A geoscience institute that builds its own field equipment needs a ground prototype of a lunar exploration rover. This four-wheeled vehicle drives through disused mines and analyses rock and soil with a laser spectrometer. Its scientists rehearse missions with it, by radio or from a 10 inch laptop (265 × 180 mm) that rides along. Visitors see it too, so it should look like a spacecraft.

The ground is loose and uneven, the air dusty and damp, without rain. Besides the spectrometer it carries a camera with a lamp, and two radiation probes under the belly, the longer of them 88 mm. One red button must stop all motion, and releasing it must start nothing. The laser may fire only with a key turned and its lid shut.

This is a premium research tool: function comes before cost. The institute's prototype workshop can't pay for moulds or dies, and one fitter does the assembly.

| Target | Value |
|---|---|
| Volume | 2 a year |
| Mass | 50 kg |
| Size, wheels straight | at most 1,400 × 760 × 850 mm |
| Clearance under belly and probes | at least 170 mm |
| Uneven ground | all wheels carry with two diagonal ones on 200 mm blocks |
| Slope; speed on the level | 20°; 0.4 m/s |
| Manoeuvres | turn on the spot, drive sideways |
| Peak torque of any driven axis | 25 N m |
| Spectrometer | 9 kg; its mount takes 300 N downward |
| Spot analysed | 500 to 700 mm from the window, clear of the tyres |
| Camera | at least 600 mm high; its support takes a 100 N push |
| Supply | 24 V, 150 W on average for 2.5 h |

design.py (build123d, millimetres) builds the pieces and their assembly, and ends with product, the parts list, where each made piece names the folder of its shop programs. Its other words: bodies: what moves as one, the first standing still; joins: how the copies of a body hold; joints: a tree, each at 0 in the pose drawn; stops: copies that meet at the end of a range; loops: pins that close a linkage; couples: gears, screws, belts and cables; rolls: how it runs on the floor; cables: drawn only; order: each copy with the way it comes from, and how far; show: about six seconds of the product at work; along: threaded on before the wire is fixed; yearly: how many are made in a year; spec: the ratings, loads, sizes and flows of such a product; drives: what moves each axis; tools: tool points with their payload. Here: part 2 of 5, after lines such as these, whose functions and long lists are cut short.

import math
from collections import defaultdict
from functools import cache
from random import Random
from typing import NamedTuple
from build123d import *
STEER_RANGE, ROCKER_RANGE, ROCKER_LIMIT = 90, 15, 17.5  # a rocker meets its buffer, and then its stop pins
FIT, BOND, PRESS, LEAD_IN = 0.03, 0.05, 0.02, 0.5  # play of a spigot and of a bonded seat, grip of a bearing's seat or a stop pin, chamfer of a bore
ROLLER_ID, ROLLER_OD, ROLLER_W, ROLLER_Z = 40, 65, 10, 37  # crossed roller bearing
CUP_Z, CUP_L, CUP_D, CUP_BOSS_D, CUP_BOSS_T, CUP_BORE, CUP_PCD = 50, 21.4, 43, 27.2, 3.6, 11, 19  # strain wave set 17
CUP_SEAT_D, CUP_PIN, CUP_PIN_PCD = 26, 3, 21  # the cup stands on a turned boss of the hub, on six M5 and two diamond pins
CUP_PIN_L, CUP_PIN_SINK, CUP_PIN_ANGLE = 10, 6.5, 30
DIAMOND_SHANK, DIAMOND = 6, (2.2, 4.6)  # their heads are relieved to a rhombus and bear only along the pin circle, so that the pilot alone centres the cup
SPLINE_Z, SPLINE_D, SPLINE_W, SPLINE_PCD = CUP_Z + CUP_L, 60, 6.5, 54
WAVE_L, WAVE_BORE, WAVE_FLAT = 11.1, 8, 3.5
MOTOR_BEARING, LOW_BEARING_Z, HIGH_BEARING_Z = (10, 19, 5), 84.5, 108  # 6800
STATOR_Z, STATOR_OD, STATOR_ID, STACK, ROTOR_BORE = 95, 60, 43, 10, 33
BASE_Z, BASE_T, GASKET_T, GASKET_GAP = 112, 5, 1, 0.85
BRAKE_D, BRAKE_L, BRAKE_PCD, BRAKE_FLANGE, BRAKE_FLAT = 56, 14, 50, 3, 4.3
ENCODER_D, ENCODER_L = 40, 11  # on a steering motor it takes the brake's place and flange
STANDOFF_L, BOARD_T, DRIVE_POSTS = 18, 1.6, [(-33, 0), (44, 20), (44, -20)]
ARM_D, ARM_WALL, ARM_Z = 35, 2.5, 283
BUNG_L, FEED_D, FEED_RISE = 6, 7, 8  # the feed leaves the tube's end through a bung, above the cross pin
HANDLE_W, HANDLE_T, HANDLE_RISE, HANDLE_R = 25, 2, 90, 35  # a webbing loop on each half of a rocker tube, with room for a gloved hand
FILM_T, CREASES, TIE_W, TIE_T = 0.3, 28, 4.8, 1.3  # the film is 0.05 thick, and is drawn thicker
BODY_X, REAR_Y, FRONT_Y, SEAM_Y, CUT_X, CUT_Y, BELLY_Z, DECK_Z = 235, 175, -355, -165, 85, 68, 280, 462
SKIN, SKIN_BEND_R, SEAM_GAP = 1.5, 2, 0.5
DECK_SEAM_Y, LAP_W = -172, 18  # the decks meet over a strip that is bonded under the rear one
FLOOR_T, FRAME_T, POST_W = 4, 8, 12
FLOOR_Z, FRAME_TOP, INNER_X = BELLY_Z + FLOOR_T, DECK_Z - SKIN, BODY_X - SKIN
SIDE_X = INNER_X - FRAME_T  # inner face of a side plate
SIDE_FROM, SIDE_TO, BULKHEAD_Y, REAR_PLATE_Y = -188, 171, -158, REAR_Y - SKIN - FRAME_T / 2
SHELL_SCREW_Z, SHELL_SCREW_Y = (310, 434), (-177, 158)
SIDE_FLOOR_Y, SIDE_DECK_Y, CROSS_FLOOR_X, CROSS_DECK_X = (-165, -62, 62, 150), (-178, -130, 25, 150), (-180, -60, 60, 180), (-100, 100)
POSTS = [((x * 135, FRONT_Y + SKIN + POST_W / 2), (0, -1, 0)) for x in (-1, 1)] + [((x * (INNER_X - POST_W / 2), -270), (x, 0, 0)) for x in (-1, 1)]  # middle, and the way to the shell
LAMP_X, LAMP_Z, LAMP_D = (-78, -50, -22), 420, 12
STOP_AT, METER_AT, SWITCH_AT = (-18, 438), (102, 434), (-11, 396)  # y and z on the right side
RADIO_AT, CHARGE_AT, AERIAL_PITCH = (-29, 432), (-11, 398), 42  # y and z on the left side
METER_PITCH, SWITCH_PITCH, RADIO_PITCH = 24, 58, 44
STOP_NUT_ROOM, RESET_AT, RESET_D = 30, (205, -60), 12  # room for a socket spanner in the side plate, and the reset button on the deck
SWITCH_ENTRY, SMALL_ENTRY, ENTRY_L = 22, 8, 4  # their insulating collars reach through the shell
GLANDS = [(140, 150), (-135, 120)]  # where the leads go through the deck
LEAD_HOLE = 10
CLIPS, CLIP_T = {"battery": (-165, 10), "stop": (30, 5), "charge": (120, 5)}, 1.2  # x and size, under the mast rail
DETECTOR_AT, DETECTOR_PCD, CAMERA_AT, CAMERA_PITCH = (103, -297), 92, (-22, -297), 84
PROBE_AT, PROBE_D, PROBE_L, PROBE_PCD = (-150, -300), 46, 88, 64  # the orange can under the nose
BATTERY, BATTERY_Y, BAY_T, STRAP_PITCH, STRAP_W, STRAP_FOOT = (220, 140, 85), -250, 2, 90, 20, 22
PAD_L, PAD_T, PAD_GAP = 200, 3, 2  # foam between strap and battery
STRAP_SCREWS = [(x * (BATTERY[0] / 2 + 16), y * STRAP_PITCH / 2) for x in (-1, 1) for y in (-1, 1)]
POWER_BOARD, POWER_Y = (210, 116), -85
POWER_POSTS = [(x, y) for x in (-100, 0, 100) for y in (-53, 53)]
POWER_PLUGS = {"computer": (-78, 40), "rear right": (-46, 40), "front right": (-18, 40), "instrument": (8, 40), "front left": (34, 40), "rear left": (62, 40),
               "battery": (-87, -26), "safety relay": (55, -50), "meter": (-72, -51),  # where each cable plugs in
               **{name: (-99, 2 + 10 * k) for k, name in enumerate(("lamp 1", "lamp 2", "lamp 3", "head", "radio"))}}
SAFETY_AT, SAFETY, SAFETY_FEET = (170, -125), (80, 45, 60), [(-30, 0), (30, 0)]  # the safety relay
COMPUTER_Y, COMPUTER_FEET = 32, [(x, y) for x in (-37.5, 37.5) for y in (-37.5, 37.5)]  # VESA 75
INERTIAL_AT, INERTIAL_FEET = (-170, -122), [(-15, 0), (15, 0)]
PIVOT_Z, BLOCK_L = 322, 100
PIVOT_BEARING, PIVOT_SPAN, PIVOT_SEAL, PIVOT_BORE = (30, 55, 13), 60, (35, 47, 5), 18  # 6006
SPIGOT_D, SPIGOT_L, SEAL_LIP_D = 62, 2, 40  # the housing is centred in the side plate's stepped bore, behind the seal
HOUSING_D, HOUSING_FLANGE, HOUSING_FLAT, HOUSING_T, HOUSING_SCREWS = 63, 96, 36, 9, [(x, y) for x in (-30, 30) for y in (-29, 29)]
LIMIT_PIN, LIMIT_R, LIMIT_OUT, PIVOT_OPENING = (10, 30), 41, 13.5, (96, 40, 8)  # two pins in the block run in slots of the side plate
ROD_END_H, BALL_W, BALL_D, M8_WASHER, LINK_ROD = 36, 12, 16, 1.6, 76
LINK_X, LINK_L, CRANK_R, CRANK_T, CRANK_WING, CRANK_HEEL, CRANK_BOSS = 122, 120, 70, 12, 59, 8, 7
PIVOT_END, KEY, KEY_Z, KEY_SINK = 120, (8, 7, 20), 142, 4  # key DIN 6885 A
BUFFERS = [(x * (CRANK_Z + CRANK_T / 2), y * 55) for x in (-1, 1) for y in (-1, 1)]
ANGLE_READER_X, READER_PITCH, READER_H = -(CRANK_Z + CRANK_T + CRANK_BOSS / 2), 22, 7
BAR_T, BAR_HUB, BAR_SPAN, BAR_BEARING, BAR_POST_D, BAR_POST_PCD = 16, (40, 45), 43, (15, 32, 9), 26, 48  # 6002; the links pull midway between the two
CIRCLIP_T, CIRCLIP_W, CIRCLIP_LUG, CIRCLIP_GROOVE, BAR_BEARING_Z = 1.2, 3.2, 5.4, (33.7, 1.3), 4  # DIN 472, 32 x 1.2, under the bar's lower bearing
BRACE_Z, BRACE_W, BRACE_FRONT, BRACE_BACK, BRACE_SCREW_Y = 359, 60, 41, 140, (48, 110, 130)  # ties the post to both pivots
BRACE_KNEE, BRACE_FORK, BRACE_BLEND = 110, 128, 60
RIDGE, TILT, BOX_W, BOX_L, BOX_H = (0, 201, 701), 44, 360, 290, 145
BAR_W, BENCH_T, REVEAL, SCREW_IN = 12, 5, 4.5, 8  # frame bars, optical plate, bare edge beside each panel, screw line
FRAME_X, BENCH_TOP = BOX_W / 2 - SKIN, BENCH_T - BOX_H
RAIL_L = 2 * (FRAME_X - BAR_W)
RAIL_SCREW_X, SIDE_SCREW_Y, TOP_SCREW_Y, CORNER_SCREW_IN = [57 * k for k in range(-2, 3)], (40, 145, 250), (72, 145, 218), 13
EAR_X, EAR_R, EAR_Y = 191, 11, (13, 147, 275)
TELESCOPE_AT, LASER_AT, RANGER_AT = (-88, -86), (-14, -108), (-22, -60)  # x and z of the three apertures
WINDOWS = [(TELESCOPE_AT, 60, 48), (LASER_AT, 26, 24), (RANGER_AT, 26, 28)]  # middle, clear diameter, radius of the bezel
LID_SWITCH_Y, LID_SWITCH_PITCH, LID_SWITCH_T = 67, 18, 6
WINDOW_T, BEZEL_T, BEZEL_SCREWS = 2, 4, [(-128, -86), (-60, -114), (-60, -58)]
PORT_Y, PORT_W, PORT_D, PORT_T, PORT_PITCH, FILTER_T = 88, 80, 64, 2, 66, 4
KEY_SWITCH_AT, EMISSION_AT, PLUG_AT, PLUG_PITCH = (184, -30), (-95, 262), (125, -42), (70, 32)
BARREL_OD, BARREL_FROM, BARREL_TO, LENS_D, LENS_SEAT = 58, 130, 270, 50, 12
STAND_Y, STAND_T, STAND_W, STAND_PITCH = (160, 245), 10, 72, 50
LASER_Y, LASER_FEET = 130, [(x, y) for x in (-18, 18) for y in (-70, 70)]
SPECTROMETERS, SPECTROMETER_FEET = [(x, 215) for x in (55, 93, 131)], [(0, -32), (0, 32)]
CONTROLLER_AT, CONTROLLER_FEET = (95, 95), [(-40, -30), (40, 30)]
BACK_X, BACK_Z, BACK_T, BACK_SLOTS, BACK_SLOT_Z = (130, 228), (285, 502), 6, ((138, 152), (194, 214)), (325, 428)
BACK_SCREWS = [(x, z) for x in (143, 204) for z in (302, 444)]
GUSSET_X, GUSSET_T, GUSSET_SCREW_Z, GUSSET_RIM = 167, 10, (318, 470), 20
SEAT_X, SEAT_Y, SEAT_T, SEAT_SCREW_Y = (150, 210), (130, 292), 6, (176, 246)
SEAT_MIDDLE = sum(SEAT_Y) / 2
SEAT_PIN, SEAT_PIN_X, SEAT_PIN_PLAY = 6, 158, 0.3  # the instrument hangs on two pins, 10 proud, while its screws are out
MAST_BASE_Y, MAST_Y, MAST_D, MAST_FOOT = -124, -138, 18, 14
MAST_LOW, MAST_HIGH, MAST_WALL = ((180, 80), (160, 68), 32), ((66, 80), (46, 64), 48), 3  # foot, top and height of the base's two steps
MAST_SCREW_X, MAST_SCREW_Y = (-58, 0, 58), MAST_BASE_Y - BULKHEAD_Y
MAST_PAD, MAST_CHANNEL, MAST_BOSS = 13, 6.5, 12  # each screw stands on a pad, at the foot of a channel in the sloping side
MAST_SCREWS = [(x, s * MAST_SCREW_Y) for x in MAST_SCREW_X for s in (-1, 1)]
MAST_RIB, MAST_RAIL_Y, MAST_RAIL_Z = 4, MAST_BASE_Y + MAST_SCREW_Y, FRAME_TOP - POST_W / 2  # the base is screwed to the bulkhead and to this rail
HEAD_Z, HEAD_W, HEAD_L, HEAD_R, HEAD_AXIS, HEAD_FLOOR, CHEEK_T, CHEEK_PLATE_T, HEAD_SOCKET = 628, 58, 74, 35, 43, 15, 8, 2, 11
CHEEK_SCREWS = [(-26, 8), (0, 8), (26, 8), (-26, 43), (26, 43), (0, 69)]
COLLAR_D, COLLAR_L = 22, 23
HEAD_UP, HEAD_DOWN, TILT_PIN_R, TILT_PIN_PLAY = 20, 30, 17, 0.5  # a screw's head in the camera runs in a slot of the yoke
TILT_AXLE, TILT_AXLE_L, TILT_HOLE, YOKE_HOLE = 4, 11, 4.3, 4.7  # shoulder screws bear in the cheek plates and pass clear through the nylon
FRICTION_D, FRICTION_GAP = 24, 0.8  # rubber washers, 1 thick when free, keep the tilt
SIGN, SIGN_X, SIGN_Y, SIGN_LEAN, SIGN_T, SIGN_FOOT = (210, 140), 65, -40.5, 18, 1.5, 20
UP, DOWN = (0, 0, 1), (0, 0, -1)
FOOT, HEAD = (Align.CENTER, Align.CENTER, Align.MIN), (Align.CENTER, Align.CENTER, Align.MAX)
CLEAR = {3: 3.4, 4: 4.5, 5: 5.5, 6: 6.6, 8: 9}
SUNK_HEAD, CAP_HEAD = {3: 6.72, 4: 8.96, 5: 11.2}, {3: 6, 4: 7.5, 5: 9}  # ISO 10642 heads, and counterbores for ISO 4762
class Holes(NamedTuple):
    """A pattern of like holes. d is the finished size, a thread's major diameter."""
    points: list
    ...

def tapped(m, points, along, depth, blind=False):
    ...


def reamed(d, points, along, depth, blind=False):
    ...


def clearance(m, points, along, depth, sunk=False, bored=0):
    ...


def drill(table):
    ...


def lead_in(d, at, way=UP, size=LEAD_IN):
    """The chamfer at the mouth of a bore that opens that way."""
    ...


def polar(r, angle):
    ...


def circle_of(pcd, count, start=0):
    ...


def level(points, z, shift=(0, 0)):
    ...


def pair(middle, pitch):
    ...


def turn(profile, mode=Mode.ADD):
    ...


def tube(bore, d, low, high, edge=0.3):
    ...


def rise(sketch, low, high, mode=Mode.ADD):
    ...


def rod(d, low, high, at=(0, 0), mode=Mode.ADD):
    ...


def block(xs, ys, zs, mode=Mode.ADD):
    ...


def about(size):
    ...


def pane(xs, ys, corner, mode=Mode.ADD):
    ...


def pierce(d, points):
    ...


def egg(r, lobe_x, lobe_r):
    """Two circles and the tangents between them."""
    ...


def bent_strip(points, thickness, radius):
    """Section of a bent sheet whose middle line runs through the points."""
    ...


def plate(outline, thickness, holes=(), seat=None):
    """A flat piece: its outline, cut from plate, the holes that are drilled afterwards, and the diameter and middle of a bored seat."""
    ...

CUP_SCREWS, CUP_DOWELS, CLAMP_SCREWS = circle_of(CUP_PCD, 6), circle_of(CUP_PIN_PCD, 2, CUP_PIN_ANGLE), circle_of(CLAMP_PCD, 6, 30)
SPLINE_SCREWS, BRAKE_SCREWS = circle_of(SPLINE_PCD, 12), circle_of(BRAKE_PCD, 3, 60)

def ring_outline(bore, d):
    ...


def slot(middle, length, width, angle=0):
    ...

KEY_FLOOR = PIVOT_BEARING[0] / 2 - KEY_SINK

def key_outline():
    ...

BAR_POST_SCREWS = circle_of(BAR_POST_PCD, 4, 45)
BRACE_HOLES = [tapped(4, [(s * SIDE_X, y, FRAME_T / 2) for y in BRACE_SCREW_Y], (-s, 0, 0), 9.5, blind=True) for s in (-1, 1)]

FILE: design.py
def brace_outline(bore=BAR_POST_D):
    front, back = LINK_L - BRACE_W / 2, LINK_L + BRACE_W / 2
    half = [(BRACE_KNEE, front), (SIDE_X - 22, BRACE_FRONT), (SIDE_X, BRACE_FRONT), (SIDE_X, BRACE_BACK), (BRACE_FORK, BRACE_BACK), (BRACE_W / 2, back)]
    with BuildSketch() as brace:
        Polygon(*half, *[(-x, y) for x, y in half[::-1]], align=None)
        fillet(brace.vertices().filter_by_position(Axis.X, -BRACE_FORK - 1, BRACE_FORK + 1), BRACE_BLEND)
        pierce(bore, [(0, LINK_L)])
        with BuildSketch(mode=Mode.SUBTRACT) as windows:
            Polygon((SIDE_X - 16, BRACE_FRONT + 14), (SIDE_X - 16, BRACE_BACK - 25), (BRACE_FORK, BRACE_BACK - 40), align=None)
            fillet(windows.vertices(), 4)
            mirror(about=Plane.YZ)
    return brace.sketch


def make_cross_brace():
    return plate(brace_outline(), FRAME_T, BRACE_HOLES, (BAR_POST_D, (0, LINK_L)))


# ================================================================ body
def plan(inset):
    """Corners of the body seen from above, from the right rear round the nose."""
    slant = math.atan2(CUT_Y, CUT_X)
    x, side, nose = BODY_X - inset, FRONT_Y + CUT_Y + inset * math.tan(math.pi / 4 - slant / 2), BODY_X - CUT_X - inset * math.tan(slant / 2)
    return [(-x, REAR_Y - inset), (-x, side), (-nose, FRONT_Y + inset), (nose, FRONT_Y + inset), (x, side), (x, REAR_Y - inset)]


def plan_outline(inset, corner):
    with BuildSketch() as shape:
        Polygon(*plan(inset), align=None)
        fillet(shape.vertices(), corner)
    return shape.sketch


SIDE_MIDDLES = [s * (SIDE_X + FRAME_T / 2) for s in (-1, 1)]
FLOOR_SCREWS = [(x, y) for x in SIDE_MIDDLES for y in SIDE_FLOOR_Y] + [(x, y) for x in CROSS_FLOOR_X for y in (BULKHEAD_Y, REAR_PLATE_Y)] + [at for at, _ in POSTS]
DECK_SCREWS = [(x, y) for x in SIDE_MIDDLES for y in SIDE_DECK_Y] + [(x, y) for x in CROSS_DECK_X for y in (BULKHEAD_Y, REAR_PLATE_Y)] + [at for at, _ in POSTS]
DETECTOR_SCREWS, CAMERA_SCREWS, ANGLE_READER_SCREWS = circle_of(DETECTOR_PCD, 3, 90), pair((0, 0), CAMERA_PITCH), [(ANGLE_READER_X, s * READER_PITCH / 2) for s in (-1, 1)]
DETECTOR_LEAD, CAMERA_LEAD = (DETECTOR_AT[0] + 20, DETECTOR_AT[1] + 24), (CAMERA_AT[0], CAMERA_AT[1] - 45)
PROBE_SCREWS = circle_of(PROBE_PCD, 3, 60)
FLOOR_HOLES = [tapped(4, level(STRAP_SCREWS, FLOOR_T, (0, BATTERY_Y)), DOWN, FLOOR_T),
               tapped(3, level(POWER_POSTS, FLOOR_T, (0, POWER_Y)) + level(ANGLE_READER_SCREWS, FLOOR_T) + level(DETECTOR_SCREWS, FLOOR_T, DETECTOR_AT)
                      + level(CAMERA_SCREWS, FLOOR_T, CAMERA_AT) + level(PROBE_SCREWS, FLOOR_T, PROBE_AT), DOWN, FLOOR_T),
               clearance(4, level(FLOOR_SCREWS, FLOOR_T) + level(COMPUTER_FEET, FLOOR_T, (0, COMPUTER_Y)) + level(INERTIAL_FEET, FLOOR_T, INERTIAL_AT)
                         + level(SAFETY_FEET, FLOOR_T, SAFETY_AT), DOWN, FLOOR_T)]


def floor_outline():
    with BuildSketch() as floor:
        add(plan_outline(SKIN + 0.2, 3))
        pierce(CLEAR[5], [(x, y + LINK_L) for x, y in BAR_POST_SCREWS])
        pierce(CLEAR[6], BUFFERS)
        pierce(LEAD_HOLE, [DETECTOR_LEAD, CAMERA_LEAD, PROBE_AT])
    return floor.sketch


def make_floor():
    return plate(floor_outline(), FLOOR_T, FLOOR_HOLES)


def edge_holes(floor_at, deck_at):
    """Threads in the lower and upper edge of an upright frame plate."""
    return [tapped(4, [(x, FLOOR_Z, FRAME_T / 2) for x in floor_at], (0, 1, 0), 9.5, blind=True), tapped(3, [(x, FRAME_TOP, FRAME_T / 2) for x in deck_at], (0, -1, 0), 7.5, blind=True)]


RAIL_LOW, RAIL_HIGH = FLOOR_Z + 15, FRAME_TOP - 12  # what the windows in the frame plates leave
SIDE_FACE_HOLES = [tapped(6, level(HOUSING_SCREWS, FRAME_T, (0, PIVOT_Z)), DOWN, FRAME_T), tapped(3, [(y, z, FRAME_T) for y in SHELL_SCREW_Y for z in SHELL_SCREW_Z], DOWN, FRAME_T),
                   clearance(4, [(BULKHEAD_Y, z, FRAME_T) for z in SHELL_SCREW_Z], DOWN, FRAME_T),
                   clearance(4, [(y, BRACE_Z + FRAME_T / 2, FRAME_T) for y in BRACE_SCREW_Y], DOWN, FRAME_T, sunk=True), clearance(3, [(MAST_RAIL_Y, MAST_RAIL_Z, FRAME_T)], DOWN, FRAME_T, sunk=True)]
SIDE_EDGE_HOLES = edge_holes(SIDE_FLOOR_Y, SIDE_DECK_Y)


PIVOT_STEPS = [(SPIGOT_D, 0, SPIGOT_L), (PIVOT_SEAL[1], SPIGOT_L, SPIGOT_L + PIVOT_SEAL[2])]  # diameter, from and to, bored from the inner face


def side_plate_outline():
    with BuildSketch() as side:
        pane((SIDE_FROM, SIDE_TO), (FLOOR_Z, FRAME_TOP), 1)
        for ys, zs in (((-140, 146), (370, RAIL_HIGH)), ((-140, -56), (RAIL_LOW, 356)), ((56, 146), (RAIL_LOW, 356))):
            pane(ys, zs, 8, Mode.SUBTRACT)
        pierce(STOP_NUT_ROOM, [STOP_AT])
        pierce(SEAL_LIP_D, [(0, PIVOT_Z)])
        for middle in (0, 180):
            SlotArc(Edge.make_circle(LIMIT_R, Plane((0, PIVOT_Z, 0)), middle - ROCKER_LIMIT, middle + ROCKER_LIMIT), LIMIT_PIN[0] + 0.8, mode=Mode.SUBTRACT)
    return side.sketch


def make_left_side_plate():
    with BuildPart() as side:
        rise(side_plate_outline(), 0, FRAME_T)
        for d, low, high in PIVOT_STEPS:
            rod(d, low, high, (0, PIVOT_Z), Mode.SUBTRACT)
            lead_in(d, (0, PIVOT_Z, low), DOWN)
        drill(SIDE_FACE_HOLES + SIDE_EDGE_HOLES)
    return side.part


def make_right_side_plate():
    with BuildPart() as side:
        add(make_left_side_plate())
        mirror(about=Plane.YZ, mode=Mode.REPLACE)
    return side.part


def cross_plate_outline(windows):
    with BuildSketch() as cross:
        pane(about(2 * SIDE_X), (FLOOR_Z, FRAME_TOP), 1)
        for xs, zs in windows:
            pane(xs, zs, 8, Mode.SUBTRACT)
            pane((-xs[1], -xs[0]), zs, 8, Mode.SUBTRACT)
    return cross.sketch


BULKHEAD_WINDOWS = [((6, SIDE_X - 16), (RAIL_LOW, RAIL_HIGH))]
REAR_WINDOWS = [((6, 128), (RAIL_LOW, RAIL_HIGH)), ((142, SIDE_X - 14), (316, 430))]
BULKHEAD_HOLES = edge_holes(CROSS_FLOOR_X, CROSS_DECK_X + MAST_SCREW_X) + [tapped(4, [(s * SIDE_X, z, FRAME_T / 2) for z in SHELL_SCREW_Z], (-s, 0, 0), 8, blind=True) for s in (-1, 1)]
CRADLE_SCREWS = [(s * x, z) for s in (-1, 1) for x, z in BACK_SCREWS]
REAR_PLATE_HOLES = edge_holes(CROSS_FLOOR_X, CROSS_DECK_X) + [tapped(5, level(CRADLE_SCREWS, FRAME_T), DOWN, FRAME_T)]


def make_bulkhead():
    return plate(cross_plate_outline(BULKHEAD_WINDOWS), FRAME_T, BULKHEAD_HOLES)


def make_rear_plate():
    return plate(cross_plate_outline(REAR_WINDOWS), FRAME_T, REAR_PLATE_HOLES)


NOSE_POST_HOLES = [tapped(4, [(0, 0, FLOOR_Z)], UP, 9.5, blind=True), tapped(3, [(0, 0, FRAME_TOP)], DOWN, 7.5, blind=True),
                   tapped(3, [(POST_W / 2, 0, z) for z in SHELL_SCREW_Z], (-1, 0, 0), POST_W)]


def make_nose_post():
    with BuildPart() as post:
        block(about(POST_W), about(POST_W), (FLOOR_Z, FRAME_TOP))
        drill(NOSE_POST_HOLES)
    return post.part


def clip_screw(size):
    """From the cable's middle to a P-clip's screw."""
    return size / 2 + 8


MAST_RAIL_HOLES = [tapped(3, [(x, 0, POST_W / 2) for x in MAST_SCREW_X], DOWN, POST_W), tapped(4, [(x + clip_screw(size), 0, POST_W / 2) for x, size in CLIPS.values()], DOWN, POST_W),
                   *[tapped(3, [(s * SIDE_X, 0, 0)], (-s, 0, 0), 9, blind=True) for s in (-1, 1)]]


def make_mast_rail():
    with BuildPart() as rail:
        Box(2 * SIDE_X, POST_W, POST_W)
        drill(MAST_RAIL_HOLES)
    return rail.part


def through_side(side, d, points):
    return Holes([(side * BODY_X, y, z) for y, z in points], (-side, 0, 0), d, SKIN)


def through_end(y, d, points):
    return Holes([(x, y, z) for x, z in points], (0, -math.copysign(1, y), 0), d, SKIN)


SKIN_LINE = plan(SKIN / 2)
REAR_SHELL_LINE = [(SKIN_LINE[5][0], SEAM_Y), SKIN_LINE[5], SKIN_LINE[0], (SKIN_LINE[0][0], SEAM_Y)]
NOSE_SHELL_LINE = [(SKIN_LINE[0][0], SEAM_Y - SEAM_GAP), *SKIN_LINE[1:5], (SKIN_LINE[5][0], SEAM_Y - SEAM_GAP)]
REAR_SHELL_HOLES = [through_side(s, d, points) for s in (-1, 1) for d, points in ((CLEAR[4], [(BULKHEAD_Y, z) for z in SHELL_SCREW_Z]), (CLEAR[3], [(SHELL_SCREW_Y[1], z) for z in SHELL_SCREW_Z]))] + [
    through_side(-1, 16.2, [STOP_AT]), through_side(-1, SWITCH_ENTRY + 0.5, [SWITCH_AT]), through_side(-1, SMALL_ENTRY + 0.5, [METER_AT]),
    through_side(-1, CLEAR[3], pair(METER_AT, METER_PITCH) + pair(SWITCH_AT, SWITCH_PITCH)),
    through_side(1, 16.2, [CHARGE_AT]), through_side(1, SMALL_ENTRY + 0.5, [RADIO_AT]), through_side(1, CLEAR[3], pair(RADIO_AT, RADIO_PITCH)), through_end(REAR_Y, CLEAR[5], CRADLE_SCREWS)]
NOSE_SHELL_HOLES = [through_side(s, CLEAR[3], [(y, z) for y in (SHELL_SCREW_Y[0], POSTS[2][0][1]) for z in SHELL_SCREW_Z]) for s in (-1, 1)] + [
    through_end(FRONT_Y, CLEAR[3], [(at[0], z) for at, _ in POSTS[:2] for z in SHELL_SCREW_Z]), through_end(FRONT_Y, LAMP_D + 0.2, [(x, LAMP_Z) for x in LAMP_X])]


def make_rear_shell():
    with BuildPart() as shell:
        rise(bent_strip(REAR_SHELL_LINE, SKIN, SKIN_BEND_R), BELLY_Z, FRAME_TOP)
        drill(REAR_SHELL_HOLES)
        with BuildSketch(Plane.YZ), Locations((0, PIVOT_Z)):
            RectangleRounded(*PIVOT_OPENING)
        extrude(amount=BODY_X + 1, both=True, mode=Mode.SUBTRACT)
    return shell.part


def make_nose_shell():
    with BuildPart() as shell:
        rise(bent_strip(NOSE_SHELL_LINE, SKIN, SKIN_BEND_R), BELLY_Z, FRAME_TOP)
        drill(NOSE_SHELL_HOLES)
    return shell.part


def deck_outline(ys, leads=()):
    with BuildSketch() as deck:
        add(plan_outline(0, SKIN_BEND_R + SKIN))
        pane(about(3 * BODY_X), ys, 1, Mode.INTERSECT)
        pierce(CLEAR[3], [p for p in DECK_SCREWS if ys[0] < p[1] < ys[1]])
        for d, at in leads:
            pierce(d, [at])
    return deck.sketch


def rear_deck_outline():
    return deck_outline((DECK_SEAM_Y, REAR_Y + 5), [(16.2, at) for at in GLANDS] + [(LEAD_HOLE, (0, MAST_Y)), (RESET_D + 0.2, RESET_AT)]
                        + [(CLEAR[3], (x, MAST_BASE_Y + y)) for x, y in MAST_SCREWS])


def front_deck_outline():
    return deck_outline((FRONT_Y - 5, DECK_SEAM_Y - SEAM_GAP))


def make_rear_deck():
    return plate(rear_deck_outline(), SKIN)


def make_front_deck():
    return plate(front_deck_outline(), SKIN)


def make_deck_lap():
    with BuildSketch() as strip:
        RectangleRounded(2 * SIDE_X - 1, LAP_W, 1)
    return plate(strip.sketch, SKIN)


TRAY_L, TRAY_LIP = BATTERY[0] + 2 * STRAP_FOOT + 4, 16
TRAY_Y, STRAP_X = BATTERY[1] / 2 + BAY_T / 2 + 0.3, BATTERY[0] / 2 + BAY_T / 2 + 0.3
TRAY_LINE = [(-TRAY_Y, TRAY_LIP), (-TRAY_Y, BAY_T / 2), (TRAY_Y, BAY_T / 2), (TRAY_Y, TRAY_LIP)]
TRAY_HOLES = [Holes(level(STRAP_SCREWS, BAY_T), DOWN, CLEAR[4], BAY_T), Holes(level([(DETECTOR_LEAD[0], DETECTOR_LEAD[1] - BATTERY_Y)], BAY_T), DOWN, LEAD_HOLE + 5, BAY_T)]
STRAP_H = BATTERY[2] + PAD_GAP
STRAP_LINE = [(-STRAP_X - STRAP_FOOT, BAY_T / 2), (-STRAP_X, BAY_T / 2), (-STRAP_X, STRAP_H + BAY_T / 2), (STRAP_X, STRAP_H + BAY_T / 2), (STRAP_X, BAY_T / 2), (STRAP_X + STRAP_FOOT, BAY_T / 2)]
STRAP_HOLES = [Holes([(x, 0, BAY_T) for x, y in STRAP_SCREWS if y > 0], DOWN, CLEAR[4], BAY_T)]


def make_battery_tray():
    with BuildPart() as tray:
        extrude(Plane.YZ * bent_strip(TRAY_LINE, BAY_T, SKIN_BEND_R), TRAY_L / 2, both=True)
        drill(TRAY_HOLES)
    return tray.part


def make_battery_strap():
    with BuildPart() as strap:
        extrude(Plane.XZ * bent_strip(STRAP_LINE, BAY_T, SKIN_BEND_R), STRAP_W / 2, both=True)
        drill(STRAP_HOLES)
    return strap.part


def make_battery_pad():
    with BuildSketch() as pad:
        RectangleRounded(PAD_L, STRAP_W, 2)
    return plate(pad.sketch, PAD_T)


def make_power_board():
    with BuildSketch() as board:
        Rectangle(*POWER_BOARD)
        pierce(3.2, POWER_POSTS)
        pierce(3, [peg for name, (x, y) in POWER_PLUGS.items() if name.endswith(("left", "right")) for peg in pair((x, y + 3), 21.7)])  # pegs of the Mega-Fit sockets
    return plate(board.sketch, BOARD_T)


# ================================================================ cradle
BOX_PLACE = Location(RIDGE, (-TILT, 0, 0))
SEAT_UNDER, BACK_FACE = -BOX_H - SEAT_T, REAR_Y + BACK_T
BACK_PLATE_HOLES = [clearance(5, level(BACK_SCREWS, BACK_T), DOWN, BACK_T), clearance(5, [(GUSSET_X, z, BACK_T) for z in GUSSET_SCREW_Z], DOWN, BACK_T, sunk=True)]


def on_seat(y):
    """y and z of a point on the seat's underside."""
    return tuple((BOX_PLACE * Pos(0, y, SEAT_UNDER)).position)[1:]


def back_plate_outline():
    with BuildSketch() as back:
        pane(BACK_X, BACK_Z, 3)
        for xs in BACK_SLOTS:
            pane(xs, BACK_SLOT_Z, 3, Mode.SUBTRACT)
    return back.sketch


def make_right_back_plate():
    with BuildPart() as back:
        add(make_left_back_plate())
        mirror(about=Plane.YZ, mode=Mode.REPLACE)
    return back.part


def make_left_back_plate():
    return plate(back_plate_outline(), BACK_T, BACK_PLATE_HOLES)


SEAT_WAY = (-math.sin(math.radians(TILT)), -math.cos(math.radians(TILT)), 0)
GUSSET_HOLES = [tapped(5, [(BACK_FACE, z, GUSSET_T / 2) for z in GUSSET_SCREW_Z], (1, 0, 0), 11.5, blind=True),
                tapped(5, [(*on_seat(y), GUSSET_T / 2) for y in SEAT_SCREW_Y], SEAT_WAY, 11.5, blind=True)]


def gusset_outline():
    top, tip = on_seat(SEAT_Y[0] + 4), on_seat(SEAT_Y[1])
    with BuildSketch() as gusset:
        Polygon((BACK_FACE, BACK_Z[0]), (BACK_FACE + 8, BACK_Z[0]), tip, top, (BACK_FACE, top[1]), align=None)
        with BuildSketch(mode=Mode.SUBTRACT) as window:
            Polygon((BACK_FACE, BACK_Z[0] - 7), tip, on_seat(SEAT_Y[0] - 12), align=None)
            offset(amount=-GUSSET_RIM + 2, kind=Kind.INTERSECTION)
            fillet(window.vertices(), 5)
    return gusset.sketch


def make_gusset():
    return plate(gusset_outline(), GUSSET_T, GUSSET_HOLES)


SEAT_HOLES = [tapped(6, [(EAR_X, y, SEAT_T) for y in EAR_Y[1:]], DOWN, SEAT_T), clearance(5, [(GUSSET_X, y, SEAT_T) for y in SEAT_SCREW_Y], DOWN, SEAT_T, sunk=True),
              reamed(SEAT_PIN - PRESS, [(SEAT_PIN_X, SEAT_MIDDLE, SEAT_T)], DOWN, SEAT_T)]


def seat_outline():
    with BuildSketch() as seat:
        pane(SEAT_X, SEAT_Y, 3)
    return seat.sketch


def make_seat():
    return plate(seat_outline(), SEAT_T, SEAT_HOLES)


# ================================================================ instrument
FRAME_Y, FRAME_Z = (SKIN, BOX_L - SKIN), (BENCH_TOP, -SKIN)


def inside(span, by):
    return span[0] + by, span[1] - by


FLAT_SCREWS = [(x, y) for x in RAIL_SCREW_X for y in inside(FRAME_Y, SCREW_IN)]  # top and bottom panel, into the rails
TOP_SCREWS = FLAT_SCREWS + [(s * (FRAME_X - SCREW_IN), y) for s in (-1, 1) for y in TOP_SCREW_Y]
END_SCREW_Z = (*inside(FRAME_Z, CORNER_SCREW_IN), sum(FRAME_Z) / 2)  # down each side of an end panel
END_PANEL_SCREWS = [(x, z) for x in RAIL_SCREW_X for z in inside(FRAME_Z, SCREW_IN)] + [(s * (FRAME_X - SCREW_IN), z) for s in (-1, 1) for z in END_SCREW_Z]
SIDE_PANEL_SCREWS = [(y, z) for y in SIDE_SCREW_Y for z in inside(FRAME_Z, SCREW_IN)]
RAIL_ENDS = [(y, z) for y in inside(FRAME_Y, BAR_W / 2) for z in inside(FRAME_Z, BAR_W / 2)]
EARS = [(s * EAR_X, y) for s in (-1, 1) for y in EAR_Y]
PORT_SCREWS = [(x * PORT_PITCH / 2, y * PORT_PITCH / 2) for x in (-1, 1) for y in (-1, 1)]
PLUG_SCREWS = [(x * PLUG_PITCH[0] / 2, y * PLUG_PITCH[1] / 2) for x in (-1, 1) for y in (-1, 1)]
BENCH_SCREWS = (level(LASER_FEET, 0, (LASER_AT[0], LASER_Y)) + level(CONTROLLER_FEET, 0, CONTROLLER_AT) + [p for at in SPECTROMETERS for p in level(SPECTROMETER_FEET, 0, at)]
                + [p for y in STAND_Y for p in level(pair((TELESCOPE_AT[0], y), STAND_PITCH), 0)])
BENCH_HOLES = [clearance(4, BENCH_SCREWS, UP, BENCH_T, sunk=True), clearance(3, level(FLAT_SCREWS, 0), UP, BENCH_T)]


def optical_plate_outline():
    with BuildSketch() as bench:
        pane(about(2 * FRAME_X), FRAME_Y, 1)
        with Locations(*[(x - math.copysign(EAR_R, x), y) for x, y in EARS]):
            SlotCenterToCenter(2 * EAR_R, 2 * EAR_R - 1)
        pierce(CLEAR[6], EARS)
        pierce(SEAT_PIN + SEAT_PIN_PLAY, [(SEAT_PIN_X, SEAT_MIDDLE)])
        add(slot((-SEAT_PIN_X, SEAT_MIDDLE), SEAT_PIN + 4, SEAT_PIN + SEAT_PIN_PLAY), mode=Mode.SUBTRACT)
        pane((-155, -55), (28, 120), 8, Mode.SUBTRACT)
    return bench.sketch


def make_optical_plate():
    return plate(optical_plate_outline(), BENCH_T, BENCH_HOLES)


LID_SWITCH_AT, PANEL_THREAD = (LID_SWITCH_Y, FRAME_Z[1] - SCREW_IN), 5.5
BOX_FRAME_HOLES = [clearance(3, level(RAIL_ENDS, BAR_W), DOWN, BAR_W, sunk=True), tapped(3, level(pair(LID_SWITCH_AT, LID_SWITCH_PITCH), BAR_W), DOWN, BAR_W),
                   tapped(3, level(SIDE_PANEL_SCREWS, BAR_W), DOWN, PANEL_THREAD, blind=True), tapped(3, [(y, FRAME_Z[1], BAR_W - SCREW_IN) for y in TOP_SCREW_Y], (0, -1, 0), PANEL_THREAD, blind=True),
                   *[tapped(3, [(y, z, BAR_W - SCREW_IN) for z in END_SCREW_Z], (way, 0, 0), PANEL_THREAD, blind=True) for y, way in zip(FRAME_Y, (1, -1))]]


def box_frame_outline():
    with BuildSketch() as frame:
        pane(FRAME_Y, FRAME_Z, 0.5)
        pane(inside(FRAME_Y, BAR_W), inside(FRAME_Z, BAR_W), 4, Mode.SUBTRACT)
    return frame.sketch


def make_box_frame():
    return plate(box_frame_outline(), BAR_W, BOX_FRAME_HOLES)


BOX_RAIL_HOLES = [tapped(3, [(x, SCREW_IN - BAR_W / 2, BAR_W / 2) for x in RAIL_SCREW_X], DOWN, 6.3, blind=True),
                  tapped(3, [(x, -BAR_W / 2, BAR_W / 2 - SCREW_IN) for x in RAIL_SCREW_X], (0, 1, 0), PANEL_THREAD, blind=True),
                  *[tapped(3, [(s * RAIL_L / 2, 0, 0)], (-s, 0, 0), 9, blind=True) for s in (-1, 1)]]


def make_box_rail():
    with BuildPart() as rail:
        Box(RAIL_L, BAR_W, BAR_W)
        drill(BOX_RAIL_HOLES)
    return rail.part


def panel_outline(xs, ys, screws, openings=(), cutouts=()):
    with BuildSketch() as panel:
        pane(inside(xs, REVEAL), inside(ys, REVEAL), 1)
        pierce(CLEAR[3], screws)
        for d, at in openings:
            pierce(d, [at])
        for cutout in cutouts:
            pane(*cutout, 3, Mode.SUBTRACT)
    return panel.sketch


def top_panel_outline():
    return panel_outline(about(2 * FRAME_X), FRAME_Y, TOP_SCREWS + [(x, y + PORT_Y) for x, y in PORT_SCREWS], [(PORT_D - 4, (0, PORT_Y)), (5, EMISSION_AT)])


def bottom_panel_outline():
    seats = [(xs, (SEAT_Y[0] - 2, BOX_L + 9)) for xs in ((SEAT_X[0] - 2, SEAT_X[1]), (-SEAT_X[1], 2 - SEAT_X[0]))]
    return panel_outline(about(2 * FRAME_X), FRAME_Y, FLAT_SCREWS, cutouts=seats)


def plug_panel_outline():
    x, z = PLUG_AT
    return panel_outline(about(2 * FRAME_X), FRAME_Z, END_PANEL_SCREWS + [(x + a, z + b) for a, b in PLUG_SCREWS], cutouts=[((x - 24, x + 24), (z - 17, z + 17))])


def aperture_panel_outline():
    return panel_outline(about(2 * FRAME_X), FRAME_Z, END_PANEL_SCREWS + BEZEL_SCREWS, [(d, at) for at, d, _ in WINDOWS])


def side_panel_outline(openings=()):
    return panel_outline(FRAME_Y, FRAME_Z, SIDE_PANEL_SCREWS, openings)


KEY_OPENING = [(19.2, KEY_SWITCH_AT)]


def make_top_panel():
    return plate(top_panel_outline(), SKIN)


def make_bottom_panel():
    return plate(bottom_panel_outline(), SKIN)


def make_plug_panel():
    return plate(plug_panel_outline(), SKIN)


def make_aperture_panel():
    return plate(aperture_panel_outline(), SKIN)


def make_side_panel():
    return plate(side_panel_outline(), SKIN)


def make_key_panel():
    return plate(side_panel_outline(KEY_OPENING), SKIN)


BEZEL_HOLES = [tapped(3, level(BEZEL_SCREWS, BEZEL_T), DOWN, BEZEL_T)]


def bezel_outline():
    with BuildSketch() as bezel:
        for at, _, r in WINDOWS:
            with Locations(at):
                Circle(r)
        add(make_face(bezel.faces()[0].outer_wire(), mode=Mode.PRIVATE))
        for at, d, _ in WINDOWS:
            pierce(d + 4, [at])
    return bezel.sketch


def make_aperture_bezel():
    return plate(bezel_outline(), BEZEL_T, BEZEL_HOLES)


def port_frame_outline():
    with BuildSketch() as frame:
        RectangleRounded(PORT_W, PORT_W, 3)
        pierce(PORT_D, [(0, 0)])
        pierce(CLEAR[3], PORT_SCREWS)
    return frame.sketch


def make_port_frame():
    return plate(port_frame_outline(), PORT_T)


BARREL_L, FOCUSER_D = BARREL_TO - BARREL_FROM, 46
LENS_BARREL = [(FOCUSER_D, 0, 0.5), (BARREL_OD - 2 * BOND, 0, 0.5), (BARREL_OD - 2 * BOND, BARREL_L, 0.5), (LENS_D + 0.3, BARREL_L, 0.5), (LENS_D + 0.3, BARREL_L - LENS_SEAT), (FOCUSER_D, BARREL_L - LENS_SEAT)]


def make_lens_barrel():
    with BuildPart() as barrel:
        turn(LENS_BARREL)
    return barrel.part


STAND_H = TELESCOPE_AT[1] - BENCH_TOP
STAND_HOLES = [tapped(4, [(x, -STAND_H, STAND_T / 2) for x in about(STAND_PITCH)], (0, 1, 0), 8.5, blind=True)]


def barrel_stand_outline(bore=BARREL_OD):
    with BuildSketch() as stand:
        Circle(STAND_W / 2)
        Rectangle(STAND_W, STAND_H, align=(Align.CENTER, Align.MAX))
        pierce(bore, [(0, 0)])
    return stand.sketch


def make_barrel_stand():
    return plate(barrel_stand_outline(), STAND_T, STAND_HOLES, (BARREL_OD, (0, 0)))


# ================================================================ mast and name board
MAST_SLOPE = math.degrees(math.atan2((MAST_LOW[0][0] - MAST_LOW[1][0]) / 2, MAST_LOW[2]))
MAST_SOCKET_PLACE = Location((-(MAST_LOW[0][0] + MAST_LOW[1][0]) / 4, 0, MAST_LOW[2] / 2), (0, MAST_SLOPE - 90, 0))
MAST_SOCKET_SCREWS = [(x, y) for x in (-9, 9) for y in (-17, 17)]


def mast_steps(wall=0):
    """The base's two steps, or the room within that wall."""
    with BuildPart() as steps:
        for foot, top, height in (MAST_LOW, MAST_HIGH):
            for z, (length, width) in ((0, foot), (height - wall, top)):
                with BuildSketch(Plane.XY.offset(z)):
                    RectangleRounded(length - 2.4 * wall, width - 2.4 * wall, 2)
            loft()
    return steps.part

def mast_channels(width):
    """A slot from each screw out through the side."""
    with BuildSketch() as channels:
        with Locations(*[(x, y + math.copysign(MAST_BOSS / 2, y)) for x, y in MAST_SCREWS]):
            SlotCenterToCenter(MAST_BOSS, width, rotation=90)
    return channels.sketch


def make_mast_base():
    post = (0, MAST_Y - MAST_BASE_Y)
    with BuildPart() as base:
        add(mast_steps())
        with BuildPart(mode=Mode.SUBTRACT):
            add(mast_steps(MAST_WALL))
            rise(mast_channels(MAST_BOSS), 0, MAST_HIGH[2], Mode.SUBTRACT)
        rod(MAST_D + 8, MAST_FOOT - 4, MAST_HIGH[2] - 1, post)
        for xs, ys, top in ((about(2 * MAST_SCREW_X[-1]), (post[1] - MAST_RIB / 2, post[1] + MAST_RIB / 2), MAST_LOW[2]),
                            (about(MAST_HIGH[1][0] - 4), (post[1] - MAST_RIB / 2, post[1] + MAST_RIB / 2), MAST_HIGH[2]), (about(MAST_RIB), about(MAST_HIGH[1][1] - 2), MAST_HIGH[2])):
            block(xs, ys, (MAST_FOOT - 4, top - 1))  # ribs that hold the post's socket
        with Locations(MAST_SOCKET_PLACE):
            Box(24, 40, 5.5, align=HEAD)
        rod(MAST_D + 0.3, MAST_FOOT, MAST_HIGH[2], post, Mode.SUBTRACT)
        rod(MAST_D - 4, 0, MAST_FOOT, post, Mode.SUBTRACT)
        rise(mast_channels(MAST_CHANNEL), MAST_PAD, MAST_HIGH[2], Mode.SUBTRACT)
        drill([clearance(3, level(MAST_SCREWS, MAST_PAD), DOWN, MAST_PAD)])
        with Locations(MAST_SOCKET_PLACE):
            Cylinder(8.2, 12, mode=Mode.SUBTRACT)
            with Locations(*MAST_SOCKET_SCREWS):
                Cylinder(0.85, 12, mode=Mode.SUBTRACT)
    return base.part


MAST_L, MAST_TUBE_WALL = HEAD_Z + HEAD_SOCKET - DECK_Z - MAST_FOOT, 1.5
MAST_COLLAR = tube(MAST_D + 2 * BOND, COLLAR_D, 0, COLLAR_L)


def make_mast_tube():
    with BuildPart() as mast:
        rod(MAST_D, 0, MAST_L)
        rod(MAST_D - 2 * MAST_TUBE_WALL, 0, MAST_L, mode=Mode.SUBTRACT)
    return mast.part


def make_mast_collar():
    with BuildPart() as collar:
        turn(MAST_COLLAR)
    return collar.part


def cheek_outline(drilled=True):
    with BuildSketch() as cheek:
        with BuildLine():
            Polyline((-HEAD_R, HEAD_AXIS), (-HEAD_L / 2, 0), (HEAD_L / 2, 0), (HEAD_R, HEAD_AXIS))
            ThreePointArc((HEAD_R, HEAD_AXIS), (0, HEAD_AXIS + HEAD_R), (-HEAD_R, HEAD_AXIS))
        make_face()
        pierce(TILT_HOLE if drilled else YOKE_HOLE, [(0, HEAD_AXIS)])
        if drilled:
            pierce(2.5, CHEEK_SCREWS)
    return cheek.sketch


TILT_SLACK = math.degrees(TILT_PIN_PLAY / 2 / TILT_PIN_R)


def make_head_yoke():
    with BuildPart() as yoke:
        extrude(Plane.YZ * cheek_outline(False), HEAD_W / 2, both=True)
        block(about(HEAD_W - 2 * CHEEK_T), about(2 * HEAD_L), (HEAD_FLOOR, 2 * HEAD_L), Mode.SUBTRACT)
        rod(MAST_D + 0.3, 0, HEAD_SOCKET, mode=Mode.SUBTRACT)
        rod(LEAD_HOLE, 0, HEAD_FLOOR, mode=Mode.SUBTRACT)
        lead_in(LEAD_HOLE, (0, 0, HEAD_FLOOR), size=1)
        with BuildSketch(Plane.YZ), Locations((-22, HEAD_FLOOR)):  # the lens dips in here
            RectangleRounded(20, 10, 4)
        extrude(amount=8, both=True, mode=Mode.SUBTRACT)
        with BuildSketch(Plane.YZ), Locations((0, HEAD_AXIS)):
            SlotArc(Edge.make_circle(TILT_PIN_R, Plane.XY, -HEAD_UP + TILT_SLACK, HEAD_DOWN - TILT_SLACK), 5.5 + TILT_PIN_PLAY)
        extrude(amount=HEAD_W, mode=Mode.SUBTRACT)
        drill([Holes([(s * HEAD_W / 2, y, z) for y, z in CHEEK_SCREWS], (-s, 0, 0), 1.7, 6) for s in (-1, 1)])
    return yoke.part


def make_cheek_plate():
    return plate(cheek_outline(), CHEEK_PLATE_T)


def make_friction_washer():
    return plate(ring_outline(TILT_HOLE, FRICTION_D), GASKET_T)


SIGN_LINE = [polar(SIGN[1], 90 - SIGN_LEAN), (0, SIGN_T / 2), (SIGN_FOOT, SIGN_T / 2)]


def make_name_board():
    with BuildPart() as sign:
        extrude(Plane.YZ * bent_strip(SIGN_LINE, SIGN_T, SKIN_BEND_R), SIGN[0] / 2, both=True)
    return sign.part


# ================================================================ standard parts
def hexagon(flats, low, high, mode=Mode.ADD):
    with BuildSketch() as shape:
        RegularPolygon(flats / 2, 6, major_radius=False)
    rise(shape.sketch, low, high, mode)


def shank(m, length):
    return [(0, -length), (m, -length, 0.12 * m)]


def make_cap_screw(m, length):
    head, key = {3: (5.5, 2.5), 4: (7, 3), 5: (8.5, 4), 6: (10, 5), 8: (13, 6)}[m]
    with BuildPart() as screw:
        turn(shank(m, length) + [(m, 0), (head, 0), (head, m, 0.1 * m), (0, m)])
        hexagon(key, 0.45 * m, m, Mode.SUBTRACT)
    return screw.part


def make_button_screw(m, length):
    head, key = {3: (5.7, 2), 4: (7.6, 2.5), 5: (9.5, 3), 6: (10.5, 4)}[m]
    with BuildPart() as screw:
        turn(shank(m, length) + [(m, 0), (head, 0), (head, 0.08 * m), (0.85 * head, 0.3 * m), (0.5 * head, 0.55 * m), (0, 0.55 * m)])
        hexagon(key, 0.2 * m, m, Mode.SUBTRACT)
    return screw.part


def make_sunk_screw(m, length):
    with BuildPart() as screw:
        turn(shank(m, length) + [(m, (m - SUNK_HEAD[m]) / 2), (SUNK_HEAD[m], 0), (0, 0)])
        hexagon(0.6 * m, -0.4 * m, 0, Mode.SUBTRACT)
    return screw.part


def make_shoulder_screw():
    with BuildPart() as screw:  # z = 0 is its shoulder
        turn(shank(3, 6) + [(3, 0), (TILT_AXLE, 0), (TILT_AXLE, TILT_AXLE_L), (7, TILT_AXLE_L), (7, TILT_AXLE_L + 2, 0.4), (0, TILT_AXLE_L + 2)])
        hexagon(2, TILT_AXLE_L + 0.5, TILT_AXLE_L + 2, Mode.SUBTRACT)
    return screw.part


def make_tapping_screw(d, length):
    with BuildPart() as screw:
        turn([(0, -length), (0.4, -length), (d, 1.8 - length), (d, 0), (4.2, 0), (4.2, 1), (2.8, 1.8), (0, 1.8)])
        for size in ((2.2, 0.5), (0.5, 2.2)):
            block(about(size[0]), about(size[1]), (1, 2), Mode.SUBTRACT)
    return screw.part


def make_ring(bore, d, height, edge=0.2):
    """A washer, a bearing's ring, or an encoder's ring."""
    with BuildPart() as ring:
        turn(tube(bore, d, 0, height, edge))
    return ring.part


def make_disc(d, height, edge=0.2):
    """A dowel pin, a magnet or a window."""
    with BuildPart() as disc:
        turn([(0, 0), (d, 0, edge), (d, height, edge), (0, height)])
    return disc.part


def make_limit_pin():
    return make_disc(LIMIT_PIN[0] + 0.01, LIMIT_PIN[1], 0.8)  # m6


def make_diamond_pin():
    head = CUP_PIN - FIT
    with BuildPart() as pin:  # its two lands face along y
        turn([(0, 0), (CUP_PIN, 0, 0.3), (CUP_PIN, DIAMOND_SHANK), (head, DIAMOND_SHANK), (head, CUP_PIN_L, 0.3), (0, CUP_PIN_L)])
        with BuildSketch() as relief:
            Circle(CUP_PIN)
            Polygon((DIAMOND[0] / 2, 0), (0, DIAMOND[1] / 2), (-DIAMOND[0] / 2, 0), (0, -DIAMOND[1] / 2), align=None, mode=Mode.SUBTRACT)
        rise(relief.sketch, DIAMOND_SHANK, CUP_PIN_L, Mode.SUBTRACT)
    return pin.part


def make_threaded_rod(m, length):
    with BuildPart() as stud:
        turn(shank(m, length) + [(m, 0), (0, 0)])
    return stud.part


def make_nut(m, flats, height):
    with BuildPart() as nut:
        hexagon(flats, 0, height)
        rod(m, 0, height, mode=Mode.SUBTRACT)
    return nut.part


def make_nylon_nut():
    with BuildPart() as nut:
        hexagon(5.5, 0, 2.4)
        rod(5.2, 2.4, 4)
        rod(3, 0, 4, mode=Mode.SUBTRACT)
    return nut.part


def make_p_clip(size):
    middle, screw = CLIP_T + size / 2, clip_screw(size)
    with BuildPart() as clip:
        with BuildSketch(Plane.XZ):
            Rectangle(screw + 5, 2 * CLIP_T, align=Align.MIN)
            with Locations((0, middle)):
                Circle(middle)
                Circle(size / 2, mode=Mode.SUBTRACT)
        extrude(amount=5, both=True)
        rod(4.4, 0, 2 * CLIP_T, (screw, 0), Mode.SUBTRACT)
    return clip.part


def make_inner_ring(size):
    bore, d, width = size
    return make_ring(bore, bore + 0.32 * (d - bore), width, 0.3)


def make_outer_ring(size):
    bore, d, width = size
    with BuildPart() as ring:  # with its balls and seals
        turn([(bore + 0.33 * (d - bore), 0.3), (bore + 0.7 * (d - bore), 0.3), (bore + 0.7 * (d - bore), 0), (d, 0, 0.3), (d, width, 0.3), (bore + 0.7 * (d - bore), width),
              (bore + 0.7 * (d - bore), width - 0.3), (bore + 0.33 * (d - bore), width - 0.3)])
    return ring.part


def make_circlip():
    """As it sits in its groove."""
    r = CIRCLIP_GROOVE[0] / 2
    eyes = [polar(r - CIRCLIP_LUG / 2, angle) for angle in (-25, 25)]
    with BuildPart() as ring:
        with BuildSketch():
            Circle(r)
            Circle(r - CIRCLIP_LUG, mode=Mode.SUBTRACT)
            with BuildSketch(mode=Mode.SUBTRACT):
                Circle(r - CIRCLIP_W)
                Polygon((0, 0), polar(2 * r, -36), polar(2 * r, 36), align=None, mode=Mode.SUBTRACT)
            Polygon((0, 0), polar(2 * r, -14), polar(2 * r, 14), align=None, mode=Mode.SUBTRACT)
            pierce(2.5, eyes)
        extrude(amount=CIRCLIP_T)
    return ring.part


ROLLER_PITCH, ROLLER_V = 52, 2.7


def make_roller_inner_ring():
    middle = ROLLER_W / 2
    with BuildPart() as ring:
        turn([(ROLLER_ID, 0, 0.5), (ROLLER_PITCH - 0.5, 0), (ROLLER_PITCH - 0.5, middle - ROLLER_V), (ROLLER_PITCH + 2 * ROLLER_V, middle), (ROLLER_PITCH - 0.5, middle + ROLLER_V),
              (ROLLER_PITCH - 0.5, ROLLER_W), (ROLLER_ID, ROLLER_W, 0.5)])
    return ring.part


def make_roller_outer_ring():
    middle = ROLLER_W / 2
    with BuildPart() as ring:
        turn([(ROLLER_PITCH + 0.5, 0), (ROLLER_OD, 0, 0.5), (ROLLER_OD, ROLLER_W, 0.5), (ROLLER_PITCH + 0.5, ROLLER_W), (ROLLER_PITCH + 0.5, middle + ROLLER_V),
              (ROLLER_PITCH + 2 * ROLLER_V + 0.3, middle), (ROLLER_PITCH + 0.5, middle - ROLLER_V)])
    return ring.part


def make_lip_seal(size):
    bore, d, width = size
    with BuildPart() as seal:
        turn([(bore + 2.4, 0), (d, 0, 0.4), (d, width, 0.4), (d - 2.4, width), (d - 2.4, 1.5), (bore + 4, 1.5), (bore + 4, width - 0.5), (bore + 2, width - 0.5), (bore, 0.7 * width)])
    return seal.part


def make_standoff():
    with BuildPart() as standoff:
        hexagon(5.5, 0, STANDOFF_L)
        rod(3, -4.5, 0)
        rod(3, STANDOFF_L - 7, STANDOFF_L, mode=Mode.SUBTRACT)
    return standoff.part


def make_key():
    with BuildPart() as key:
        extrude(Plane.XZ.offset(-KEY_FLOOR) * key_outline(), KEY[1], dir=(0, 1, 0))
    return key.part


def make_locknut():
    with BuildPart() as nut:
        turn(tube(PIVOT_BEARING[0], 45, 0, 7, 0.6))
        with PolarLocations(22.5, 4):
            Box(4, 5, 14, mode=Mode.SUBTRACT)
    return nut.part


def ball_section(d, bore):
    with BuildSketch() as half:
        Circle(d / 2)
        with Locations((bore / 2, 0)):
            Rectangle(d, BALL_W, align=(Align.MIN, Align.CENTER), mode=Mode.INTERSECT)
    return half.sketch


def make_rod_end():
    with BuildPart() as eye:
        Cylinder(11, 9, rotation=(90, 0, 0))
        rod(12.5, -ROD_END_H, -10)
        hexagon(14, -ROD_END_H, 5 - ROD_END_H)
        rod(8, -ROD_END_H, 16 - ROD_END_H, mode=Mode.SUBTRACT)
        revolve(ball_section(BALL_D + 0.06, 0), Axis.Y, mode=Mode.SUBTRACT)
    return eye.part


def make_rod_end_ball():
    with BuildPart() as ball:
        revolve(ball_section(BALL_D, 8), Axis.Y)
    return ball.part


def make_grommet(hole, sheet):
    with BuildPart() as grommet:
        turn([(hole - 3, -1.5, 0.4), (hole + 4, -1.5, 0.6), (hole + 4, 0), (hole, 0), (hole, sheet), (hole + 4, sheet), (hole + 4, sheet + 1.5, 0.6), (hole - 3, sheet + 1.5, 0.4)])
    return grommet.part


def make_bung(d, holes):
    """A split rubber insert that seals cables in a bore; d is its free size."""
    with BuildPart() as bung:
        turn([(0, 0), (d, 0), (d, BUNG_L, 1.3), (0, BUNG_L)])
        drill([Holes(level(holes, 0), UP, FEED_D, BUNG_L)])
    return bung.part


def make_cable_tie(outline):
    with BuildPart() as tie:
        with BuildSketch():
            add(egg(outline[0] + FILM_T + TIE_T, outline[1], outline[2] + FILM_T + TIE_T))
            add(egg(outline[0] + FILM_T, outline[1], outline[2] + FILM_T), mode=Mode.SUBTRACT)
        extrude(amount=TIE_W / 2, both=True)
        with Locations((outline[1] + outline[2] + FILM_T + TIE_T + 2, 0, 0)):  # its head
            Box(5, 7, TIE_W + 1)
    return tie.part


def make_carrying_handle():
    """A sewn loop round the rocker tube, drawn up as a hand holds it."""
    r = (ARM_D + BOND) / 2
    with BuildPart() as handle:
        rise(egg(r + HANDLE_T, HANDLE_RISE, HANDLE_R + HANDLE_T), 0, HANDLE_W)
        rise(egg(r, HANDLE_RISE, HANDLE_R), 0, HANDLE_W, Mode.SUBTRACT)
    return handle.part


def make_buffer():
    with BuildPart() as buffer:
        turn([(0, 7), (6, 7), (6, 0), (20, 0), (20, 15, 0.5), (0, 15)])
    return buffer.part


# ================================================================ bought units of the actuator
def make_flexspline():
    with BuildPart() as cup:  # its fine teeth aren't drawn
        turn([(CUP_BORE, 0), (CUP_BOSS_D, 0), (CUP_BOSS_D, 1.2), (CUP_D - 4, 1.2), (CUP_D - 0.5, 3), (CUP_D - 0.5, CUP_L - 0.5), (CUP_D, CUP_L), (CUP_D, CUP_L + SPLINE_W),
              (CUP_D - 1.6, CUP_L + SPLINE_W), (CUP_D - 1.6, 3.3), (CUP_D - 4.6, 1.8), (CUP_BOSS_D, 1.8), (CUP_BOSS_D, CUP_BOSS_T), (CUP_BORE, CUP_BOSS_T)])
        drill([clearance(5, level(CUP_SCREWS, CUP_BOSS_T), DOWN, CUP_BOSS_T), reamed(CUP_PIN, level(CUP_DOWELS, CUP_BOSS_T), DOWN, CUP_BOSS_T)])
    return cup.part


def make_circular_spline():
    with BuildPart() as ring:
        turn(tube(CUP_D + 0.3, SPLINE_D, 0, SPLINE_W, 0.5))
        drill([clearance(3, level(SPLINE_SCREWS, SPLINE_W), DOWN, SPLINE_W)])
    return ring.part


def d_bore(d, flat, low, high):
    with BuildSketch() as bore:
        Circle(d / 2)
        with Locations((flat, 0)):
            Rectangle(d, d, align=(Align.MIN, Align.CENTER), mode=Mode.SUBTRACT)
    rise(bore.sketch, low, high, Mode.SUBTRACT)


def make_wave_generator():
    with BuildPart() as plug:  # the groove is the race of its thin bearing
        turn([(0, 0), (CUP_D - 2, 0), (CUP_D - 2, SPLINE_W - 0.3), (38, SPLINE_W - 0.3), (38, 3), (33, 3), (33, SPLINE_W - 0.3), (18.8, SPLINE_W - 0.3), (18.8, WAVE_L), (0, WAVE_L)])
        d_bore(WAVE_BORE, WAVE_FLAT, 0, WAVE_L)
    return plug.part


def make_stator_stack():
    with BuildPart() as stack:
        turn(tube(STATOR_ID, STATOR_OD, 0, STACK, 0.2))
        with PolarLocations(STATOR_ID / 2, 18):
            Box(2.4, 1.2, 2 * STACK, mode=Mode.SUBTRACT)
    return stack.part


def make_stator_windings():
    with BuildPart() as windings:  # both end windings, with the Hall sensors on the upper one
        turn([(45.6, -4.5, 1), (56, -4.5, 1), (56, 0), (45.6, 0)])
        turn([(45.6, STACK), (56, STACK), (56, STACK + 5, 1), (45.6, STACK + 5, 1)])
    return windings.part


def make_motor_rotor():
    with BuildPart() as rotor:
        turn(tube(ROTOR_BORE, STATOR_ID - 1.2, 0, STACK + 4, 0.2))
        with PolarLocations(STATOR_ID / 2 - 0.6, 10):
            Box(4, 0.6, 4 * STACK, mode=Mode.SUBTRACT)
    return rotor.part


def make_brake_body():
    with BuildPart() as brake:
        turn([(17, 0), (BRAKE_D, 0), (BRAKE_D, BRAKE_FLANGE), (43, BRAKE_FLANGE), (43, BRAKE_L, 0.5), (17, BRAKE_L), (17, 6.1), (37, 6.1), (37, 2.9), (17, 2.9)])
        drill([clearance(3, level(BRAKE_SCREWS, BRAKE_FLANGE), DOWN, BRAKE_FLANGE)])
    return brake.part


def make_brake_disc():
    with BuildPart() as disc:
        turn([(0, 1), (16, 1), (16, 3), (36, 3), (36, 6), (16, 6), (16, 10), (0, 10)])
        d_bore(MOTOR_BEARING[0] + BOND, BRAKE_FLAT, 1, 10)
    return disc.part


def make_steering_encoder():
    with BuildPart() as encoder:
        turn([(17, 0), (BRAKE_D, 0), (BRAKE_D, BRAKE_FLANGE), (ENCODER_D, BRAKE_FLANGE), (ENCODER_D, ENCODER_L, 0.5), (17, ENCODER_L), (17, 7), (31, 7), (31, 3), (17, 3)])
        drill([clearance(3, level(BRAKE_SCREWS, BRAKE_FLANGE), DOWN, BRAKE_FLANGE)])
    return encoder.part


def make_encoder_disc():
    with BuildPart() as disc:
        turn([(0, 1), (16, 1), (16, 4), (30, 4), (30, 6), (16, 6), (16, 10), (0, 10)])
        d_bore(MOTOR_BEARING[0] + BOND, BRAKE_FLAT, 1, 10)
    return disc.part


DRIVE_EDGE, DRIVE_SOCKET_Z = 25, -3
MOTOR_SOCKET_X, SUPPLY_SOCKET_X = 21, 54  # keyed sockets open outward at the board's edges, where a finger reaches them with the cap off


def make_servo_drive():
    with BuildPart() as drive:
        with BuildSketch():
            pane((-37.5, 62), about(2 * DRIVE_EDGE), 3)
            pierce(3.2, DRIVE_POSTS)
        extrude(amount=BOARD_T)
        block((-2.5, 2.5), (-2.5, 2.5), (-1, 0))  # angle sensor over the shaft's magnet
        block((-24, -14), (-5, 5), (BOARD_T, BOARD_T + 1.2))  # controller
        with Locations((18, 0, BOARD_T)), GridLocations(9, 12, 2, 3):  # power stage, close under the cap's roof
            Box(6, 5, 1.5, align=FOOT)
        for x, side, width in ((MOTOR_SOCKET_X, 1, 14), (MOTOR_SOCKET_X, -1, 8), (SUPPLY_SOCKET_X, 1, 11), (SUPPLY_SOCKET_X, -1, 11)):  # motor; brake or encoder; feed in and out
            with Locations((x, side * (DRIVE_EDGE - 3), DRIVE_SOCKET_Z)):
                Box(width, 6, 6)
        for y in (-6, 6):
            rod(8, -10, 0, (46.5, y))
    return drive.part


SOCKET_L = 11


def make_corner_socket():
    with BuildPart() as socket:
        turn([(0, -SOCKET_L), (15, -SOCKET_L, 0.5), (15, 0), (16, 0), (16, BASE_T + 1, 0.5), (0, BASE_T + 1)])
        hexagon(18, -3, 0)
        rod(12, -SOCKET_L, 7.5 - SOCKET_L, mode=Mode.SUBTRACT)
    return socket.part
